# Mobile laboratory table

**Who needs it, and why**
- Laboratories that need extra bench space, or a place for a heavy instrument, beside their fixed benches.
- It is a height-adjustable table on lockable wheels, open at the front for seated work.

**Goals and targets**
- Work surface of at least 1,100 × 680 mm.
- Matches any neighbouring bench from 750 to 900 mm high, to within 15 mm. The height changes a few times a year, with the table unloaded, by two people with hand tools.
- Seated knee space to the ADA Standards, section 306, at every height: 762 mm wide, and 686 mm high over the first 203 mm of depth.
- Carries 320 kg, evenly spread.
- One person rolls it, loaded, in any direction over a level floor. It crosses 10 mm door sills at a slow pace.
- Locks by foot. Empty and at full height, it neither tips nor rolls away under a 300 N horizontal push at the top's edge.

**Constraints**
- Passes 1,200 mm doorways and parks in a bay of 1,600 × 1,200 mm, with the wheels turned any way.
- Weighs no more than 100 kg.
- Indoor use. Spills of dilute acids, alkalis and common solvents are wiped up the same day, and the frame is wiped down with wet cloths.

**Volume and maker**
- 400 tables a year.
- We are a laboratory-furniture firm with sheet-metal, machining, welding, painting, woodworking and plastics shops. Outside suppliers offer castings, mouldings, extrusions, plating and standard hardware.

**Design reasoning**

## What the brief asks of the structure

I size for 3,560 N (363 kg) on the top, about an eighth above the target. The finished table weighs about 84 kg, or 824 N.

- **Standing:** (3,560 + 824) / 4 = 1,096 N per wheel.
- **Sill:** a 127 mm wheel starting up a 10 mm sill needs a horizontal force of 0.64 times its load, so 700 N per wheel.
- **Push:** 300 N at 908 mm height, with the table empty.

## Decisions

**1. Two end frames, joined at the middle and the rear.** Each end frame has two legs and two side rails. Long rails join the frames under the top at the rear, under the top near the middle, and low at the rear. A rail along the front edge would be simpler, but at the lowest setting its underside stands at 730 − 32 − 44 = 654 mm, below the 686 mm that knees need. I therefore set the middle rail's front face 283 mm back from the top's edge.

**2. One tube for the whole frame.** It is 44.45 mm square S235 with a 2.8 mm wall. The telescoping legs set its bore; the middle rail tests its strength. If the side rails took no load directly, it would carry 80% of the top's load, or 2,855 N. Then 2,855 × 1,124 / 8 = 401 Nm, which gives about 73 MPa at the vent hole at mid-span, against 235. It sags about 2 mm.

**3. Telescoping legs, each held by one bolt.** A 16 mm levelling screw run out by 150 mm fails at a sill. The 700 N acts at the axle, 89 mm below the caster's seat, so 700 × 239 on its 244 mm³ root section is 686 MPa, above the 640 MPa of a grade 8.8 screw. Driven lifting columns would work, but they lift under load, which nobody asks for. So a 38.1 mm square tube slides in each leg.
- Eight holes at 25.4 mm pitch give heights from 730 to 908 mm.
- The bolt sits 190.5 mm above the outer leg's mouth, which leaves 224 mm of overlap at full height.
- The bolt is 5/16 in, in double shear: 548 N on 33.8 mm² of thread is 16 MPa.
- The bore is 38.85 mm. With 0.08 mm of powder on each face of the inner leg, 0.59 mm of play remains. Tightening to 10 Nm draws the front and rear walls onto the inner leg.

**4. Wheels outside the legs.** Under a push the braked wheels on the far side swing 35 mm inward, and the table's centre of mass lies about 30 mm behind the middle. With the stems under the legs' axes, the empty table tips rearward at 824 × 291 / 908 = 264 N. I put the stems 57.15 mm further out, and it then holds to 824 × 348 / 908 = 316 N. This also keeps the stem nut out of the leg's hollow, where no spanner reaches.

**5. A stiff foot plate.** The offset puts the plate in bending. At the inner leg's face, standing with the wheel trailing outward, it sees 1,096 × 73 mm on a 467 mm³ section, or 172 MPa. On the sill this rises to 311 MPa. That rules out S235, and a 6.35 mm plate would reach about 484 MPa. I choose S355, 7.9 mm thick.

**6. Flat braces at the rear.** The side rails, 413 mm apart between centres, stiffen the table from front to back. Lengthwise, two strips of 50.8 × 3.2 mm run from the rear legs to the low rear rail at 48 degrees. If the rear legs take the whole push, each strip sees 150 × 854 / 234 = 547 N. It buckles at about 1,700 N. The rail stands one strip thickness ahead of the legs, so the strips lie flat between them without bends or mitres.

**7. A solid phenolic top.** It is 1,219 × 762 × 31.75 mm and weighs 41 kg. A cast epoxy slab resists stronger acids, but at about 2 kg per litre it weighs 59 kg and takes the table to 102 kg. The top grows with humidity, by about 0.25%, or 1.5 mm at each end. Its bolts therefore float 2.4 mm each way in the side rails.

**8. Four braked swivel casters, bought complete.** Swivels all round let the table move sideways into its place. By the usual three-wheel allowance for uneven floors, each needs (363 + 84) / 3 = 149 kg, so I specify 150 kg. A 76 mm wheel would need 0.92 of its load to climb the sill.

## How each piece is made

At 400 a year, dies and moulds do not pay.

- **Top:** a sawn blank on the router. It is bored and trimmed underside up, then bevelled face up. The holes are blind and take bought inserts.
- **Outer legs:** flash-controlled tube, sawn, and drilled through both walls in line. The mouth is plugged during powder coating to keep the bore's size.
- **Rails:** sawn square for butt welds. Each closed hollow gets a vent; in the upper side rails the top's bolt holes serve.
- **Inner legs:** sawn, with all eight holes drilled in one jig.
- **Braces:** sawn flat bar with square ends.
- **Foot plates:** laser-cut, with holes wider than the plate is thick, then tumbled.
- **Weldments:** MIG-welded in jigs, ground flush under the top, then powder-coated.
- **Ramps:** four loose wedges for each table, planed from polypropylene sheet, 200 mm long and 150 mm wide, running from 10 mm high to a thin edge. They aren't in the model yet.
- **Bought:** casters, inserts, bolts, washers, and acorn nuts that cover the thread ends.

## Order of assembly

1. Weld the two end frames.
2. Join them with the three long rails and check the diagonals.
3. Weld on the braces.
4. Weld a foot plate under each inner leg.
5. Powder-coat the frame and the four legs separately.
6. Fit the casters to the foot plates.
7. Slide the legs in and bolt all four at the same hole.
8. Screw the inserts into the top, lock the brakes and lift the top on.
9. Start all four top bolts, then tighten only until the lock washers are flat, so that the top can still move.

## Check against the brief

- **Work surface:** met, 1,219 × 762 mm.
- **Height match:** met for the steps, which run from 730 to 908 mm, so the worst mismatch is 12.7 mm. The change by two people is not met. Only the bolt holds a leg at its height, so the frame must be propped while bolts are out, and if a prop slips it can drop about 180 mm onto hands. Each leg needs a catch that stops such a drop by itself, which the model doesn't have. Its form, and its strength against the blow, have to be worked out before release, and the change is then to be tested.
- **Knee space:** met, 698 mm high over 283 mm at the lowest setting. The width is 971 mm with the front wheels turned inward.
- **320 kg:** met by calculation at 363 kg. The highest standing stress worked out is 172 MPa, in the foot plates, or 172 × 2 = 344 MPa if an uneven floor leaves two diagonally opposite wheels to carry it all, against 355.
- **One person rolling it loaded:** to be tested.
- **10 mm sill:** not shown yet, even on ramps. Two wheels meeting a bare sill together need 1,400 N, more than one person's steady push. A blow only 1.14 times the slow-rolling load brings the foot plate's surface to yield, so a loaded table must take sills slowly and on the ramps. Nothing makes users do so, and the plate thickness that survives such a blow has to be worked out before release. Each table is to come with four ramps to carry along, two for each side of the sill and 200 mm long, on which two wheels need 2 × 1,096 × 10 / 200 = 110 N. Rolling resistance, at an estimated 2% of the load, adds 4,384 × 0.02 = 88 N. The crossing is still to be tested, with one person pushing these 198 N; if that is too much, the ramps must be longer.
- **Locking by foot:** met, with a pedal on each caster.
- **300 N push:** open for tipping. The 316 N is only 5% above the target and rests on an estimated mass and centre of mass, so the first table has to be weighed and tip-tested. If it falls short, the stems must go further out and the foot plates be recalculated. Brake hold is to be tested.
- **Doorway and bay:** met, 1,365 × 1,023 mm with all wheels turned outward.
- **Mass:** met, about 84 kg.
- **Spills:** to be tested on the chosen laminate. Concentrated acids are outside its use.
- **Wet wiping:** the frame is powder-coated and its hardware zinc-plated; their resistance to rust, above all where the legs slide, is to be tested.

Trade-offs I accept:

- Lengthwise, only friction holds the leg joints. With slack bolts the sway is an estimated 1.7 mm at full height, still to be tested.
- The leg bolt's thread bears in the far walls.
- The rear casters keep the top at least 64 mm from a wall, and up to 130 mm with their wheels turned outward.
- The inserts have short threads in the slab. Lifting the table by its top puts about 105 N on each, or 211 N if an uneven lift leaves two to carry it, and their hold is to be tested.

design.py (build123d, millimetres) builds the pieces and their assembly, and ends with product, the parts list, where each made piece names the folder of its shop programs. Its other words: bodies: what moves as one, the first standing still; joins: how the copies of a body hold; joints: a tree, each at 0 in the pose drawn; stops: copies that meet at the end of a range; followers: pushed along until they touch; rolls: how it runs on the floor; order: each copy with the way it comes from, and how far; show: about six seconds of the product at work; along: threaded on before the wire is fixed; pushed: stays until it is moved on; carries: the load of its use; yearly: how many are made in a year; spec: the ratings, loads, sizes and flows of such a product.

FILE: design.py
"""Mobile laboratory table: a resin top on a welded tube frame, four telescoping legs, four braked swivel casters."""
from math import cos, radians, sin

from build123d import *


IN = 25.4

# Top
TOP_L, TOP_W, TOP_T = 48 * IN, 30 * IN, 1.25 * IN
TOP_BEVEL, TOP_CORNER = 3, 2
OVERHANG = IN / 8
INSERT_Y = 9 * IN  # four fixings, over the upper side rails
PILOT_D, PILOT_DEPTH = 9, 19  # blind holes in which the inserts cut their M10 thread, with room for the chips
SEAT_D = 14.5  # takes an insert's flange flush

# Frame
TUBE, TUBE_R = 1.75 * IN, 4
WALL = 2.8  # 12 gauge, flash-controlled: a coated inner leg slides with 0.6 of play, which its bolt draws shut
LEG_L = 21 * IN
BOLT_UP = 7.5 * IN  # leg bolt above the outer leg's lower end
RAIL_UP = 3 * IN  # underside of the lower rails above that end
MID_RAIL_Y = -3 * IN  # middle rail under the top, set back from the knees
LEG_HOLE_D = 21 / 64 * IN  # close fit on a 5/16-18 bolt
TOP_HOLE_D = 7 / 16 * IN  # a 1/4-20 bolt floats 2.3 each way, for the frame's tolerance and the top's swelling
VENT_D = 4  # under each rail that welding would close
BRACE_L, BRACE_W, BRACE_T, BRACE_ANGLE = 465, 2 * IN, IN / 8, 48
BRACE_IN, BRACE_DOWN = 6, 106  # its outer corner, from the leg's outer face and upper end

# Telescoping legs
INNER = 1.5 * IN
INNER_L = 16 * IN
SETTINGS, PITCH = 8, IN  # cross holes in the inner leg
LOWEST = 28.75 * IN  # working height at the first hole
SETTING = 1  # holes up from the lowest working height
FOOT_W, FOOT_R = TUBE, 4
FOOT_T = 5 / 16 * IN
FOOT_HEEL, FOOT_TOE = IN, 7 / 8 * IN  # plate beyond the leg's axis, and beyond the stem's
STEM_OUT = 2.25 * IN  # stem from the leg's axis
STEM_HOLE_D = 13.5  # clears a 1/2-13 stem
DRAIN_D = 10  # through the plate, under the leg's hollow

# Bought caster: 5 x 1-1/4 in wheel, 1/2-13 x 1 in stem, 3/8 in axle, rocker brake on the tread
CASTER_H, TRAIL = 6 * IN, 35
STEM_D, STEM_L, STEM_PITCH = IN / 2, IN, IN / 13
CAP_R, CAP_H, RACE_H = 32.5, 12, 15
KINGPIN_D, LOWER_RACE_R = 16, 22
FORK_R, FORK_W, FORK_T, EYE_R, FORK_LEG_H = 30, 44, 3, 13, 62
WHEEL_R, WHEEL_W, RIM_R, HUB_R, HUB_W = 2.5 * IN, 1.25 * IN, 47, 19, 37.6
AXLE_D, AXLE_AF, AXLE_HEAD = 3 / 8 * IN, 9 / 16 * IN, 6
BRAKE_T, PLAY = 2, 0.2
SHOE_GAP = 2  # clear of the tread when off; the cam draws it 3.5 down, past centre, into the tread
SHOE_FROM, SHOE_TO = 10, 24  # degrees behind the wheel's crest
PEDAL_L, PEDAL_TILT, PEDAL_THROW, PEDAL_JOGGLE = 84, 30, 65, 6
CAM_OFF, CAM_ON, CAM_BACK = 13.5, 17, 13.3  # the cam's two flats and its back, from the axle
DIMPLE_AT, DIMPLE_R = (3.6, 21), 3  # the cam's back lifts the brake plate by it, and meets it at both ends of the throw
PLATE_W, LIP_W, SHOE_TRAVEL = 24, 12, 5
TAB_X, TAB_Z, TAB_W = -2, 55.5, 6  # the brake plate's tab runs in a slot of the fork and takes the brake's torque
PAD_L, PAD_W = 19, 11

# Bought inch fasteners; the lock washers are drawn pressed flat
LEG_BOLT_D, LEG_BOLT_L, LEG_BOLT_PITCH = 5 / 16 * IN, 2.25 * IN, IN / 18
TOP_BOLT_D, TOP_BOLT_L, TOP_BOLT_PITCH = IN / 4, 2.25 * IN, IN / 20
LEG_BOLT_THREAD, TOP_BOLT_THREAD = 7 / 8 * IN, 3 / 4 * IN  # the rest is plain shank
LEG_WASHER, LEG_LOCK = (9.5, 22.2, 2), (8.2, 14.8, 2)  # bore, outside, thickness
STEM_WASHER, STEM_LOCK = (13.5, 27, 2.4), (13, 22.1, 3.2)
TOP_WASHER, TOP_LOCK = (7.1, 31.8, 1.3), (6.6, 12.4, 1.6)
LEG_NUT, STEM_NUT = (14.3, 7.1, 17.5, 11.9), (19, 10.7, 26.2, 19)  # SAE J483 high crown: across flats, hexagon, height, hole
LEG_NUT_THREAD, STEM_NUT_THREAD = 9.7, 15.7  # full thread in that hole
INSERT_D, INSERT_L, INSERT_PITCH = 10, 15.5, 1.5  # self-tapping outside; the length includes the flange
FLANGE_D, FLANGE_T = 14, 1.5  # bears on the rail, so that the bolt cannot draw the insert out

# Places that follow from the sizes
LEG_X, LEG_Y = TOP_L / 2 - OVERHANG - TUBE / 2, TOP_W / 2 - OVERHANG - TUBE / 2
SIDE_RAIL_L, LONG_RAIL_L = 2 * LEG_Y - TUBE, 2 * LEG_X - TUBE
FOOT_Z = CASTER_H + FOOT_T
TOP_Z = LOWEST + SETTING * PITCH - TOP_T
LEG_Z = TOP_Z - LEG_L
BOLT_Z = LEG_Z + BOLT_UP
LOWER_Z, UPPER_Z = LEG_Z + RAIL_UP + TUBE / 2, TOP_Z - TUBE / 2
REAR_RAIL_Y = LEG_Y - TUBE - BRACE_T
BRACE_X = LEG_X + TUBE / 2 - BRACE_IN - (BRACE_L * cos(radians(BRACE_ANGLE)) + BRACE_W * sin(radians(BRACE_ANGLE))) / 2
BRACE_Z = TOP_Z - BRACE_DOWN - (BRACE_L * sin(radians(BRACE_ANGLE)) - BRACE_W * cos(radians(BRACE_ANGLE))) / 2
LEG_HOLES = [BOLT_Z - FOOT_Z + (i - SETTING) * PITCH for i in range(SETTINGS)]
CORNERS = [(-1, -1), (1, -1), (-1, 1), (1, 1)]  # front left, front right, rear left, rear right
INSERTS = [(sx * LEG_X, sy * INSERT_Y) for sx, sy in CORNERS]
PLATE_Y = FORK_W / 2 + PLAY  # inner faces of the brake plate, the pedal and the axle's head
PEDAL_Y = PLATE_Y + BRAKE_T + PLAY
HEAD_Y = PEDAL_Y + BRAKE_T + PLAY


def tube_section(size):
    with BuildSketch() as section:
        RectangleRounded(size, size, TUBE_R)
        RectangleRounded(size - 2 * WALL, size - 2 * WALL, TUBE_R - WALL, mode=Mode.SUBTRACT)
    return section.sketch


def make_top():
    with BuildPart() as top:
        with BuildSketch():
            Rectangle(TOP_L, TOP_W)
        extrude(amount=TOP_T)
        chamfer(top.edges().group_by(Axis.Z)[-1], TOP_BEVEL)
        with BuildSketch():
            RectangleRounded(TOP_L, TOP_W, TOP_CORNER)
        extrude(amount=TOP_T, mode=Mode.INTERSECT)
        with Locations(*[Pos(x, y) * Rot(X=180) for x, y in INSERTS]):
            CounterBoreHole(PILOT_D / 2, SEAT_D / 2, FLANGE_T, PILOT_DEPTH)
    return top.part


def make_leg(size, length, holes):
    with BuildPart() as leg:
        extrude(tube_section(size), length)
        with BuildSketch(Plane.XZ), Locations(*[(0, z) for z in holes]):
            Circle(LEG_HOLE_D / 2)
        extrude(amount=size, both=True, mode=Mode.SUBTRACT)
    return leg.part


def make_outer_leg():
    return make_leg(TUBE, LEG_L, [BOLT_UP])


def make_inner_leg():
    return make_leg(INNER, INNER_L, LEG_HOLES)


def make_vented_rail(length):
    with BuildPart() as rail:
        extrude(Plane.YZ * tube_section(TUBE), length / 2, both=True)
        with BuildSketch():
            Circle(VENT_D / 2)
        extrude(amount=-TUBE, mode=Mode.SUBTRACT)
    return rail.part


def make_lower_side_rail():
    return make_vented_rail(SIDE_RAIL_L)


def make_long_rail():
    return make_vented_rail(LONG_RAIL_L)


def make_upper_side_rail():
    with BuildPart() as rail:
        extrude(Plane.YZ * tube_section(TUBE), SIDE_RAIL_L / 2, both=True)
        with Locations((-INSERT_Y, 0), (INSERT_Y, 0)):
            Hole(TOP_HOLE_D / 2)
    return rail.part


def make_brace():
    with BuildPart() as brace:
        with BuildSketch(Plane.YZ):
            Rectangle(BRACE_T, BRACE_W)
        extrude(amount=BRACE_L / 2, both=True)
    return brace.part


def make_foot_plate():
    with BuildPart() as plate:
        with BuildSketch():
            with Locations((0, -FOOT_HEEL)):
                RectangleRounded(FOOT_W, FOOT_HEEL + STEM_OUT + FOOT_TOE, FOOT_R, align=(Align.CENTER, Align.MIN))
            with Locations((0, STEM_OUT)):
                Circle(STEM_HOLE_D / 2, mode=Mode.SUBTRACT)
            Circle(DRAIN_D / 2, mode=Mode.SUBTRACT)
        extrude(amount=FOOT_T)
    return plate.part


def make_caster_stem():
    # z = 0 is the face that bears on the foot plate
    # Stem, race cap, kingpin and lower race as one solid, without the two rows of balls
    under = -RACE_H - FORK_T - PLAY
    with BuildPart() as stem:
        with BuildSketch(Plane.XZ) as half:
            Polygon((0, under - 4), (LOWER_RACE_R, under - 4), (LOWER_RACE_R, under), (KINGPIN_D / 2, under),
                    (KINGPIN_D / 2, -RACE_H), (CAP_R - 6, -RACE_H), (CAP_R - 4, -CAP_H), (CAP_R, -CAP_H), (CAP_R, -2),
                    (CAP_R - 10, 0), (STEM_D / 2, 0), (STEM_D / 2, STEM_L), (0, STEM_L), align=None)
            fillet(half.vertices().group_by(Axis.X)[-1], 2)
        revolve(axis=Axis.Z)
    return stem.part


def make_caster_fork():
    # A drawn round horn, cut away on the slant, that runs out into two flat legs; z = 0 is the axle's height
    crown = CASTER_H - RACE_H - WHEEL_R
    with BuildPart() as fork:
        with BuildSketch(Plane.XY.offset(-EYE_R)):
            Circle(FORK_R)
        extrude(amount=crown + EYE_R)
        fillet(fork.edges().sort_by(Axis.Z)[-1], FORK_T)
        with BuildSketch(Plane.XZ) as leg:
            Polygon((0, -EYE_R), (TRAIL + EYE_R, -EYE_R), (TRAIL + EYE_R - 3, FORK_LEG_H), (0, FORK_LEG_H), align=None)
            fillet(leg.vertices().sort_by(Axis.X)[-2:], EYE_R - 1)
        extrude(amount=FORK_W / 2, both=True)
        with BuildSketch(Plane.XY.offset(crown - FORK_T)):
            Circle(FORK_R - FORK_T)
            Rectangle(2 * TRAIL, FORK_W - 2 * FORK_T, align=(Align.MIN, Align.CENTER))
        extrude(amount=-CASTER_H, mode=Mode.SUBTRACT)
        with BuildSketch(Plane.XZ) as slant:
            Polygon((-CAP_R, crown - 8), (-CAP_R, -EYE_R - 1), (TRAIL - EYE_R, -EYE_R - 1), (-20, crown - 12), align=None)
            fillet(slant.vertices().sort_by(Axis.X)[2], 10)
            with Locations((TRAIL, 0)):
                Circle(AXLE_D / 2)
            with Locations((TRAIL + TAB_X, FORK_LEG_H)):  # slot for the brake plate's tab
                Rectangle(TAB_W + PLAY, FORK_LEG_H - TAB_Z + BRAKE_T + SHOE_TRAVEL, align=(Align.CENTER, Align.MAX))
        extrude(amount=CAP_R, both=True, mode=Mode.SUBTRACT)
        with Locations((0, 0, crown)):
            Hole(KINGPIN_D / 2 + PLAY / 2, FORK_T)
    return fork.part


def make_caster_axle():
    # Axle bolt and its nut as one solid
    with BuildPart() as axle:
        for start in (HEAD_Y, -FORK_W / 2 - AXLE_HEAD):
            with BuildSketch(Plane.XZ.offset(start)):
                RegularPolygon(AXLE_AF / 2, 6, major_radius=False)
            extrude(amount=AXLE_HEAD)
        with BuildSketch(Plane.XZ.offset(HEAD_Y)):
            Circle(AXLE_D / 2)
        extrude(amount=-HEAD_Y - FORK_W / 2 - AXLE_HEAD - 2)
    return axle.part


def make_wheel_bearing():
    # Ball bearing, spacer and guards as one solid
    with BuildPart() as bearing:
        with BuildSketch():
            with Locations(((HUB_R + AXLE_D / 2 + PLAY / 2) / 2, 0)):
                RectangleRounded(HUB_R - AXLE_D / 2 - PLAY / 2, HUB_W, 1)
        revolve(axis=Axis.Y)
    return bearing.part


def make_wheel_core():
    # Dished web between hub and rim
    side = WHEEL_W / 2
    with BuildPart() as core:
        with BuildSketch():
            with BuildLine():
                Polyline((HUB_R + 2, side), (HUB_R, side), (HUB_R, 0), (RIM_R, 0), (RIM_R, side), (RIM_R - 2, side))
                ThreePointArc((RIM_R - 2, side), ((RIM_R + HUB_R) / 2, side - 6), (HUB_R + 2, side))
            make_face()
            mirror(about=Plane.XZ)
        revolve(axis=Axis.Y)
    return core.part


def make_wheel_tread():
    side, shoulder = WHEEL_W / 2, WHEEL_R - 4
    with BuildPart() as tread:
        with BuildSketch() as section:
            with BuildLine():
                Polyline((shoulder, side), (RIM_R, side), (RIM_R, -side), (shoulder, -side))
                ThreePointArc((shoulder, -side), (WHEEL_R, 0), (shoulder, side))
            make_face()
            fillet(section.vertices().group_by(Axis.X)[-1], 5)
        revolve(axis=Axis.Y)
    return tread.part


def make_brake_plate():
    # Slides on the axle and its tab: a lip under the cam, a dimple over it, a bridge behind the horn and a shoe over the tread
    shoe_r, bridge_z, lip_z, edge = WHEEL_R + SHOE_GAP, WHEEL_R + SHOE_TRAVEL + 1, -CAM_OFF - BRAKE_T, PLATE_W / 2
    shoe_from, shoe_to = [Vector(0, shoe_r + BRAKE_T).rotate(Axis.Z, -a) for a in (SHOE_FROM, SHOE_TO)]
    inner_face = Plane.XZ.offset(PLATE_Y)
    with BuildPart() as plate:
        with BuildSketch(inner_face):
            Polygon((-LIP_W / 2, lip_z), (LIP_W / 2, lip_z), (edge, -6), (edge, 18), shoe_to, shoe_from,
                    (edge - BRAKE_T, bridge_z + BRAKE_T), (-edge, bridge_z + BRAKE_T), (-edge, -6), align=None)
            with Locations((0, SHOE_TRAVEL / 2)):
                SlotCenterToCenter(SHOE_TRAVEL, AXLE_D + PLAY, rotation=90, mode=Mode.SUBTRACT)
            with Locations((TAB_X, TAB_Z + BRAKE_T / 2)):  # window and relief, from which the tab is lanced
                Rectangle(TAB_W, 6, align=(Align.CENTER, Align.MIN), mode=Mode.SUBTRACT)
                Rectangle(2 * TAB_W, 1.2, align=(Align.CENTER, Align.MIN), mode=Mode.SUBTRACT)
        extrude(amount=BRAKE_T)
        with BuildSketch(inner_face), Locations((TAB_X, TAB_Z)):  # tab
            Rectangle(TAB_W, BRAKE_T)
        extrude(amount=-FORK_T)
        with BuildSketch(inner_face):  # lip and dimple
            with Locations((0, -CAM_OFF - BRAKE_T / 2)):
                Rectangle(LIP_W, BRAKE_T)
            with Locations(DIMPLE_AT):
                Circle(DIMPLE_R)
        extrude(amount=2 * BRAKE_T + 1)
        with BuildSketch(Plane.XY.offset(bridge_z)):  # bridge
            with Locations((-BRAKE_T / 2, 0)):
                Rectangle(PLATE_W - BRAKE_T, 2 * PLATE_Y)
            with Locations((-TRAIL, 0)):
                Circle(FORK_R + 1, mode=Mode.SUBTRACT)
        extrude(amount=BRAKE_T)
        fillet(plate.edges().group_by(Axis.Z)[-1].sort_by(Axis.Y)[0], BRAKE_T - PLAY)
        with BuildSketch(inner_face.offset(BRAKE_T)):  # shoe
            Circle(shoe_r + BRAKE_T)
            Circle(shoe_r, mode=Mode.SUBTRACT)
            Polygon((0, 0), 2 * shoe_to, 2 * shoe_from, align=None, mode=Mode.INTERSECT)
            with Locations(Rot(Z=-SHOE_TO) * Pos(0, shoe_r) * Rot(Z=40)):  # upturned lead-in
                Rectangle(5, BRAKE_T, align=Align.MIN)
        extrude(amount=-BRAKE_T - PLATE_Y - WHEEL_W / 2)
        with Locations(Rot(Y=(SHOE_FROM + SHOE_TO) / 2) * Pos(0, -PLATE_Y - BRAKE_T, shoe_r + BRAKE_T)):  # dart in the shoe's bend
            Box(4, 3, 3, rotation=(45, 0, 0), mode=Mode.SUBTRACT)
    return plate.part


def make_brake_pedal():
    # Drawn level; the forward wing is joggled out to pass the horn
    end, upper, lower = PEDAL_L / 2, 10, -7
    off, on = -PEDAL_TILT, PEDAL_THROW - PEDAL_TILT
    with BuildPart() as pedal:
        with BuildSketch(Plane.XZ.offset(PEDAL_Y)) as outline:
            Polygon((-12, lower), (0, -26), (22, lower), align=None)
            for flat, angle in ((CAM_OFF, off), (CAM_ON, on)):
                with Locations(Rot(Z=angle) * Pos(0, -flat)):
                    Rectangle(PEDAL_L, PEDAL_L, align=(Align.CENTER, Align.MAX), mode=Mode.SUBTRACT)
            fillet(outline.vertices().sort_by(Axis.Y)[0], 4)
            Polygon((-end, lower), (end, lower), (end, upper), (20, upper), (15, CAM_BACK), (-9, CAM_BACK), (-14, upper),
                    (-end, upper), align=None)
            fillet([v for v in outline.vertices() if abs(v.X) == end and v.Y < 0], 6)
            Circle((AXLE_D + PLAY) / 2, mode=Mode.SUBTRACT)
            with Locations((25, -1)):
                SlotOverall(17, 2.5, mode=Mode.SUBTRACT)
            with BuildLine(mode=Mode.PRIVATE) as slit:  # between the cam and the rear wing
                RadiusArc((9, -2), (17, -10), -10)
            SlotArc(slit.wire(), 1, mode=Mode.SUBTRACT)
        extrude(amount=BRAKE_T + PEDAL_JOGGLE)
        with BuildSketch():
            y = -PEDAL_Y
            face = [(end, y), (-13, y), (-21, y - PEDAL_JOGGLE), (-end, y - PEDAL_JOGGLE)]
            Polygon(*face, *[(u, v - BRAKE_T) for u, v in reversed(face)], align=None)
        extrude(amount=end, both=True, mode=Mode.INTERSECT)
        with BuildSketch(Plane.XY.offset(upper)):  # foot pads
            with Locations((end - PAD_L / 2, y), (PAD_L / 2 - end, y - PEDAL_JOGGLE)):
                Rectangle(PAD_L, PAD_W, align=(Align.CENTER, Align.MAX))
        extrude(amount=-BRAKE_T)
    return pedal.part.rotate(Axis.Y, -PEDAL_TILT)


def make_hexagon(across_flats, height):
    with BuildPart() as hexagon:
        Cylinder(0.58 * across_flats, height, align=(Align.CENTER, Align.CENTER, Align.MIN))
        chamfer(hexagon.edges().sort_by(Axis.Z)[-1], 0.08 * across_flats)
        with BuildSketch():
            RegularPolygon(across_flats / 2, 6, major_radius=False)
        extrude(amount=height, mode=Mode.INTERSECT)
    return hexagon.part


def make_bolt(d, length, across_flats):
    with BuildPart() as bolt:
        add(make_hexagon(across_flats, 0.65 * d))
        Cylinder(d / 2, length, align=(Align.CENTER, Align.CENTER, Align.MAX))
    return bolt.part


def make_acorn_nut(d, across_flats, hexagon, height, depth):
    r = 0.47 * across_flats
    with BuildPart() as nut:
        with BuildSketch(Plane.XZ):
            with Locations((0, hexagon)):
                Ellipse(r, height - hexagon)
                Rectangle(r, height, align=Align.MIN, mode=Mode.INTERSECT)
        revolve(axis=Axis.Z)
        add(make_hexagon(across_flats, hexagon))
        Cylinder(d / 2, depth, align=(Align.CENTER, Align.CENTER, Align.MIN), mode=Mode.SUBTRACT)
    return nut.part


def make_insert():
    with BuildPart() as insert:
        for d, length in ((FLANGE_D, FLANGE_T), (INSERT_D, INSERT_L)):
            Cylinder(d / 2, length, align=(Align.CENTER, Align.CENTER, Align.MIN))
        Hole(TOP_BOLT_D / 2)
    return insert.part


def make_ring(bore, outside, thickness, split=False):
    with BuildPart() as ring:
        with BuildSketch():
            Circle(outside / 2)
            Circle(bore / 2, mode=Mode.SUBTRACT)
            if split:
                Rectangle(outside, 0.8, align=(Align.MIN, Align.CENTER), mode=Mode.SUBTRACT)
        extrude(amount=thickness)
    return ring.part


if __name__ == "__main__":
    top, outer_leg, inner_leg, foot_plate = make_top(), make_outer_leg(), make_inner_leg(), make_foot_plate()
    upper_side_rail, lower_side_rail = make_upper_side_rail(), make_lower_side_rail()
    long_rail, brace = make_long_rail(), make_brace()
    stem, fork, axle = make_caster_stem(), make_caster_fork(), make_caster_axle()
    bearing, core, tread = make_wheel_bearing(), make_wheel_core(), make_wheel_tread()
    brake_plate, pedal = make_brake_plate(), make_brake_pedal()
    leg_bolt, top_bolt = make_bolt(LEG_BOLT_D, LEG_BOLT_L, IN / 2), make_bolt(TOP_BOLT_D, TOP_BOLT_L, 7 / 16 * IN)
    leg_nut, stem_nut = make_acorn_nut(LEG_BOLT_D, *LEG_NUT), make_acorn_nut(STEM_D, *STEM_NUT)
    leg_washer, leg_lock = make_ring(*LEG_WASHER), make_ring(*LEG_LOCK, split=True)
    stem_washer, stem_lock = make_ring(*STEM_WASHER), make_ring(*STEM_LOCK, split=True)
    top_washer, top_lock = make_ring(*TOP_WASHER), make_ring(*TOP_LOCK, split=True)
    insert = make_insert()

    legs = [Pos(sx * LEG_X, sy * LEG_Y) * Rot(Z=0 if sy > 0 else 180) for sx, sy in CORNERS]  # +y points outward
    stems = [Pos(sx * LEG_X, sy * (LEG_Y + STEM_OUT)) for sx, sy in CORNERS]
    axles = [at * Pos(TRAIL, 0, WHEEL_R) for at in stems]
    heads = [at * Pos(0, TUBE / 2, BOLT_Z) * Rot(X=-90) for at in legs]
    nuts = [at * Pos(0, -TUBE / 2, BOLT_Z) * Rot(X=90) for at in legs]
    fixings = [Pos(x, y, TOP_Z - TUBE) * Rot(X=180) for x, y in INSERTS]

    assembly = Compound(children=[
        Pos(Z=TOP_Z) * top,  # Top-1
        *[at * Pos(Z=LEG_Z) * outer_leg for at in legs],  # Outer leg
        *[Pos(s * LEG_X, 0, UPPER_Z) * Rot(Z=90) * upper_side_rail for s in (-1, 1)],  # Upper side rail
        *[Pos(s * LEG_X, 0, LOWER_Z) * Rot(Z=90) * lower_side_rail for s in (-1, 1)],  # Lower side rail
        Pos(0, REAR_RAIL_Y, LOWER_Z) * long_rail,  # Long rail-1
        Pos(0, REAR_RAIL_Y, UPPER_Z) * long_rail,  # Long rail-2
        Pos(0, MID_RAIL_Y, UPPER_Z) * long_rail,  # Long rail-3
        *[Pos(s * BRACE_X, LEG_Y - (TUBE + BRACE_T) / 2, BRACE_Z) * Rot(Y=-s * BRACE_ANGLE) * brace for s in (-1, 1)],  # Brace
        *[at * Pos(Z=FOOT_Z) * inner_leg for at in legs],  # Inner leg
        *[at * Pos(Z=CASTER_H) * foot_plate for at in legs],  # Foot plate
        *[at * leg_bolt for at in heads],  # Leg bolt
        *[at * leg_washer for at in nuts],  # Leg washer
        *[at * Pos(Z=LEG_WASHER[2]) * leg_lock for at in nuts],  # Leg lock washer
        *[at * Pos(Z=LEG_WASHER[2] + LEG_LOCK[2]) * leg_nut for at in nuts],  # Leg nut
        *[at * Pos(Z=CASTER_H) * stem for at in stems],  # Caster stem
        *[at * Pos(Z=WHEEL_R) * fork for at in stems],  # Caster fork
        *[at * axle for at in axles],  # Caster axle
        *[at * bearing for at in axles],  # Wheel bearing
        *[at * core for at in axles],  # Wheel core
        *[at * tread for at in axles],  # Wheel tread
        *[at * brake_plate for at in axles],  # Brake plate
        *[at * pedal for at in axles],  # Brake pedal
        *[at * Pos(Z=FOOT_Z) * stem_washer for at in stems],  # Stem washer
        *[at * Pos(Z=FOOT_Z + STEM_WASHER[2]) * stem_lock for at in stems],  # Stem lock washer
        *[at * Pos(Z=FOOT_Z + STEM_WASHER[2] + STEM_LOCK[2]) * stem_nut for at in stems],  # Stem nut
        *[Pos(x, y, TOP_Z) * insert for x, y in INSERTS],  # Insert
        *[at * top_washer for at in fixings],  # Top washer
        *[at * Pos(Z=TOP_WASHER[2]) * top_lock for at in fixings],  # Top lock washer
        *[at * Pos(Z=TOP_WASHER[2] + TOP_LOCK[2]) * top_bolt for at in fixings],  # Top bolt
    ])


def each(*pieces):
    return [f"{piece}-{n}" for piece in pieces for n in FOUR]

def all_four(joint, value):
    return {f"{joint} {n}": value for n in FOUR}


def thread(male, d, pitch, end, start=0):
    return {"male": male, "d": d, "pitch": pitch, "from": [0, 0, start], "to": [0, 0, end]}


def painted(folder, material="mild steel S235"):
    return {"folder": folder, "material": material, "finish": "#b4b6b8 paint"}


def plated(name, *threads):
    return {"bought": name, "material": "steel", "finish": "zinc steel", "threads": list(threads)}


CASTER = "swivel castor with tread brake, 5 in polyurethane wheel, 1/2-13 x 1 in stem, rated 150 kg"
CASTER_PARTS = ["Caster stem", "Caster fork", "Caster axle", "Wheel bearing", "Wheel core", "Wheel tread", "Brake plate", "Brake pedal"]
FOUR = range(1, 5)
BOLT_OUT, RISE = LEG_BOLT_L + 10, (SETTINGS - 1 - SETTING) * PITCH
NUT_OFF = 10 * 360  # clear of the thread
NUT_AWAY = NUT_OFF + round(BOLT_OUT / LEG_BOLT_PITCH) * 360

bodies = {
    "legs": each("Inner leg", "Foot plate", "Caster stem", "Stem washer", "Stem lock washer", "Stem nut"),
    "frame": ["Top-1", *each("Outer leg", "Insert", "Top washer", "Top lock washer", "Top bolt"),
              "Long rail-1", "Long rail-2", "Long rail-3",
              *[f"{piece}-{n}" for piece in ("Upper side rail", "Lower side rail", "Brace") for n in (1, 2)]],
}
unbolted = {**all_four("nut", NUT_AWAY), **all_four("bolt", BOLT_OUT)}
joints = [{"name": "height", "type": "slide", "on": "legs", "moves": "frame", "at": [0, 0, BOLT_Z], "axis": [0, 0, 1],
           "range": [FOOT_Z - LEG_Z, RISE], "comes_out": True, "after": unbolted,
           "holds_by": ["Leg bolt-1", "Inner leg-1"]}]
leg_steps = []
for n, (sx, sy) in enumerate(CORNERS, 1):
    x, y, inward = sx * LEG_X, sy * LEG_Y, [0, -sy, 0]
    stem_y = y + sy * STEM_OUT
    hub = [x + TRAIL, stem_y, WHEEL_R]
    for body, pieces in {
        "fork": ["Caster fork", "Caster axle"], "wheel": ["Wheel bearing", "Wheel core", "Wheel tread"],
        "pedal": ["Brake pedal"], "shoe": ["Brake plate"],
        # Tightened to 10 Nm, the nut draws the outer leg's walls onto the inner leg, which they meet at 7.5 Nm
        "bolt": ["Leg bolt"], "nut": ["Leg nut", "Leg lock washer", "Leg washer"],
    }.items():
        bodies[f"{body} {n}"] = [f"{piece}-{n}" for piece in pieces]
    joints += [
        {"name": f"bolt {n}", "type": "slide", "on": "frame", "moves": f"bolt {n}", "at": [x, y, BOLT_Z], "axis": [0, sy, 0],
         "range": [0, BOLT_OUT], "comes_out": True, "after": {f"nut {n}": NUT_AWAY}},
        {"name": f"nut {n}", "type": "screw", "on": f"bolt {n}", "moves": f"nut {n}", "at": [x, y, BOLT_Z], "axis": inward,
         "pitch": LEG_BOLT_PITCH, "range": [0, NUT_AWAY], "comes_out": True},
        {"name": f"swivel {n}", "type": "hinge", "on": "legs", "moves": f"fork {n}", "at": [x, stem_y, CASTER_H - RACE_H], "axis": [0, 0, 1]},
        {"name": f"wheel {n}", "type": "hinge", "on": f"fork {n}", "moves": f"wheel {n}", "at": hub, "axis": [0, 1, 0]},
        {"name": f"pedal {n}", "type": "hinge", "on": f"fork {n}", "moves": f"pedal {n}", "at": hub, "axis": [0, 1, 0],
         "range": [0, PEDAL_THROW], "holds_by": [f"Brake pedal-{n}", f"Brake plate-{n}"]},
        {"name": f"shoe {n}", "type": "slide", "on": f"fork {n}", "moves": f"shoe {n}", "at": hub, "axis": [0, 0, -1], "range": [0, SHOE_TRAVEL]},
    ]
    leg_steps += [{"group": f"leg {n}", "steps": [
        {"put": [f"Inner leg-{n}"]},
        {"put": [f"Foot plate-{n}"], "from": [0, 0, -1], "travel": 30},
        {"put": [f"{piece}-{n}" for piece in CASTER_PARTS], "from": [0, 0, -1], "travel": 40},
        *[{"put": [f"{piece}-{n}"], "from": [0, 0, 1], "travel": 30} for piece in ("Stem washer", "Stem lock washer", "Stem nut")]]},
        {"put": [f"@leg {n}"], "from": [0, 0, -1], "travel": INNER_L},
        {"put": [f"Leg bolt-{n}"], "from": [0, sy, 0], "travel": LEG_BOLT_L},
        *[{"put": [f"{piece}-{n}"], "from": inward, "travel": 20} for piece in ("Leg washer", "Leg lock washer", "Leg nut")]]

product = {
    "name": "Mobile laboratory table",
    "yearly": 400,
    "pieces": {
        "Top": {"folder": "top", "material": "phenolic laminate", "finish": "#1c1c1e plastic"},
        "Outer leg": painted("outer_leg"),
        "Upper side rail": painted("upper_side_rail"),
        "Lower side rail": painted("lower_side_rail"),
        "Long rail": painted("long_rail"),
        "Brace": painted("brace"),
        "Inner leg": painted("inner_leg"),
        "Foot plate": painted("foot_plate", "structural steel S355"),
        "Leg bolt": plated("hex bolt 5/16-18 x 2-1/4 in, grade 5",
                           thread(True, LEG_BOLT_D, LEG_BOLT_PITCH, -LEG_BOLT_L, LEG_BOLT_THREAD - LEG_BOLT_L)),
        "Leg washer": plated("flat washer 5/16 in"),
        "Leg lock washer": plated("split lock washer 5/16 in"),
        "Leg nut": plated("high-crown acorn nut 5/16-18", thread(False, LEG_BOLT_D, LEG_BOLT_PITCH, LEG_NUT_THREAD)),
        "Caster stem": plated(CASTER, thread(True, STEM_D, STEM_PITCH, STEM_L)),
        **{piece: plated(CASTER) for piece in ("Caster fork", "Caster axle", "Brake plate", "Brake pedal")},
        "Wheel bearing": {"bought": CASTER, "material": "steel", "finish": "blackened steel"},
        "Wheel core": {"bought": CASTER, "material": "PP", "finish": "#4b463e plastic"},
        "Wheel tread": {"bought": CASTER, "material": "TPU", "finish": "#10151b plastic"},
        "Stem washer": plated("flat washer 1/2 in"),
        "Stem lock washer": plated("split lock washer 1/2 in"),
        "Stem nut": plated("high-crown acorn nut 1/2-13", thread(False, STEM_D, STEM_PITCH, STEM_NUT_THREAD)),
        "Insert": plated("flanged self-tapping insert for hard plastics, 1/4-20 inside, M10 x 1.5 outside",
                         thread(False, TOP_BOLT_D, TOP_BOLT_PITCH, INSERT_L), thread(True, INSERT_D, -INSERT_PITCH, INSERT_L, FLANGE_T)),
        "Top washer": plated("fender washer 1/4 x 1-1/4 in"),
        "Top lock washer": plated("split lock washer 1/4 in"),
        "Top bolt": plated("hex bolt 1/4-20 x 2-1/4 in, grade 5",  # tightened only until its lock washer is flat, so that the top can move
                           thread(True, TOP_BOLT_D, TOP_BOLT_PITCH, -TOP_BOLT_L, TOP_BOLT_THREAD - TOP_BOLT_L)),
    },
    "bodies": bodies,
    "joins": [  # MIG welds, ground flush under the top; their beads are not drawn
        *[[f"{rail} side rail-{s}", f"Outer leg-{leg}", "weld"] for rail in ("Upper", "Lower") for s in (1, 2) for leg in (s, s + 2)],
        *[[f"Long rail-{n}", f"{rail} side rail-{s}", "weld"] for n, rail in enumerate(("Lower", "Upper", "Upper"), 1) for s in (1, 2)],
        *[[f"Brace-{s}", other, "weld"] for s in (1, 2) for other in (f"Outer leg-{s + 2}", "Long rail-1")],
        *[[f"Foot plate-{n}", f"Inner leg-{n}", "weld"] for n in FOUR],
    ],
    "joints": joints,
    # Unbolted, each outer leg comes down on the weld bead round its inner leg, just above the plate
    "stops": [{"joint": "height", "at": FOOT_Z - LEG_Z, "between": ["Outer leg-1", "Foot plate-1"]}],
    "followers": [{"joint": f"shoe {n}", "between": [f"Brake plate-{n}", f"Brake pedal-{n}"], "pushed": True} for n in FOUR],
    # It rolls any way that its casters swivel to
    "rolls": {"along": [1, 0, 0], "wheels": [[f"wheel {n}", f"Wheel tread-{n}"] for n in FOUR]},
    "order": [
        {"put": ["Outer leg-1"]},
        {"put": ["Upper side rail-1", "Lower side rail-1"], "from": [0, 1, 0], "travel": 50},
        {"put": ["Outer leg-3"], "from": [0, 1, 0], "travel": 50},
        {"put": ["Long rail-1", "Long rail-2", "Long rail-3"], "from": [1, 0, 0], "travel": 50},
        {"group": "right end", "steps": [
            {"put": ["Outer leg-2"]},
            {"put": ["Upper side rail-2", "Lower side rail-2"], "from": [0, 1, 0], "travel": 50},
            {"put": ["Outer leg-4"], "from": [0, 1, 0], "travel": 50}]},
        {"put": ["@right end"], "from": [1, 0, 0], "travel": 50},
        {"put": ["Brace-1"], "from": [1, 0, 0], "travel": 100},
        {"put": ["Brace-2"], "from": [-1, 0, 0], "travel": 100},
        *leg_steps,  # frame and legs are powder-coated after their welds, before anything is bolted on
        {"group": "top", "steps": [{"put": ["Top-1"]}, {"put": each("Insert"), "from": [0, 0, -1], "travel": 30}]},
        {"put": ["@top"], "from": [0, 0, 1], "travel": 100},
        *[{"put": each(piece), "from": [0, 0, -1], "travel": 80} for piece in ("Top washer", "Top lock washer", "Top bolt")],
    ],
    "show": [
        {"move": {"roll": -400}, "seconds": 1.5},
        {"move": all_four("swivel", 360), "seconds": 1.2},
        {"move": all_four("pedal", PEDAL_THROW), "seconds": 0.6},
        {"move": all_four("nut", NUT_OFF), "seconds": 0.4},
        {"move": unbolted, "seconds": 0.4},
        {"move": {"height": RISE}, "seconds": 1.2},
        {"move": {**all_four("bolt", 0), **all_four("nut", NUT_OFF)}, "seconds": 0.4},
        {"move": all_four("nut", 0), "seconds": 0.4},
    ],
    "carries": [{"on": ["Top-1"], "newtons": 3560}],
    "spec": {"size": [None, None, TOP_Z + TOP_T],
             "loads": [{"on": "Top-1", "newtons": 300, "way": [1, 0, 0], "at": [-TOP_L / 2, 0, TOP_Z + TOP_T / 2]}]},  # a push on the braked table
}
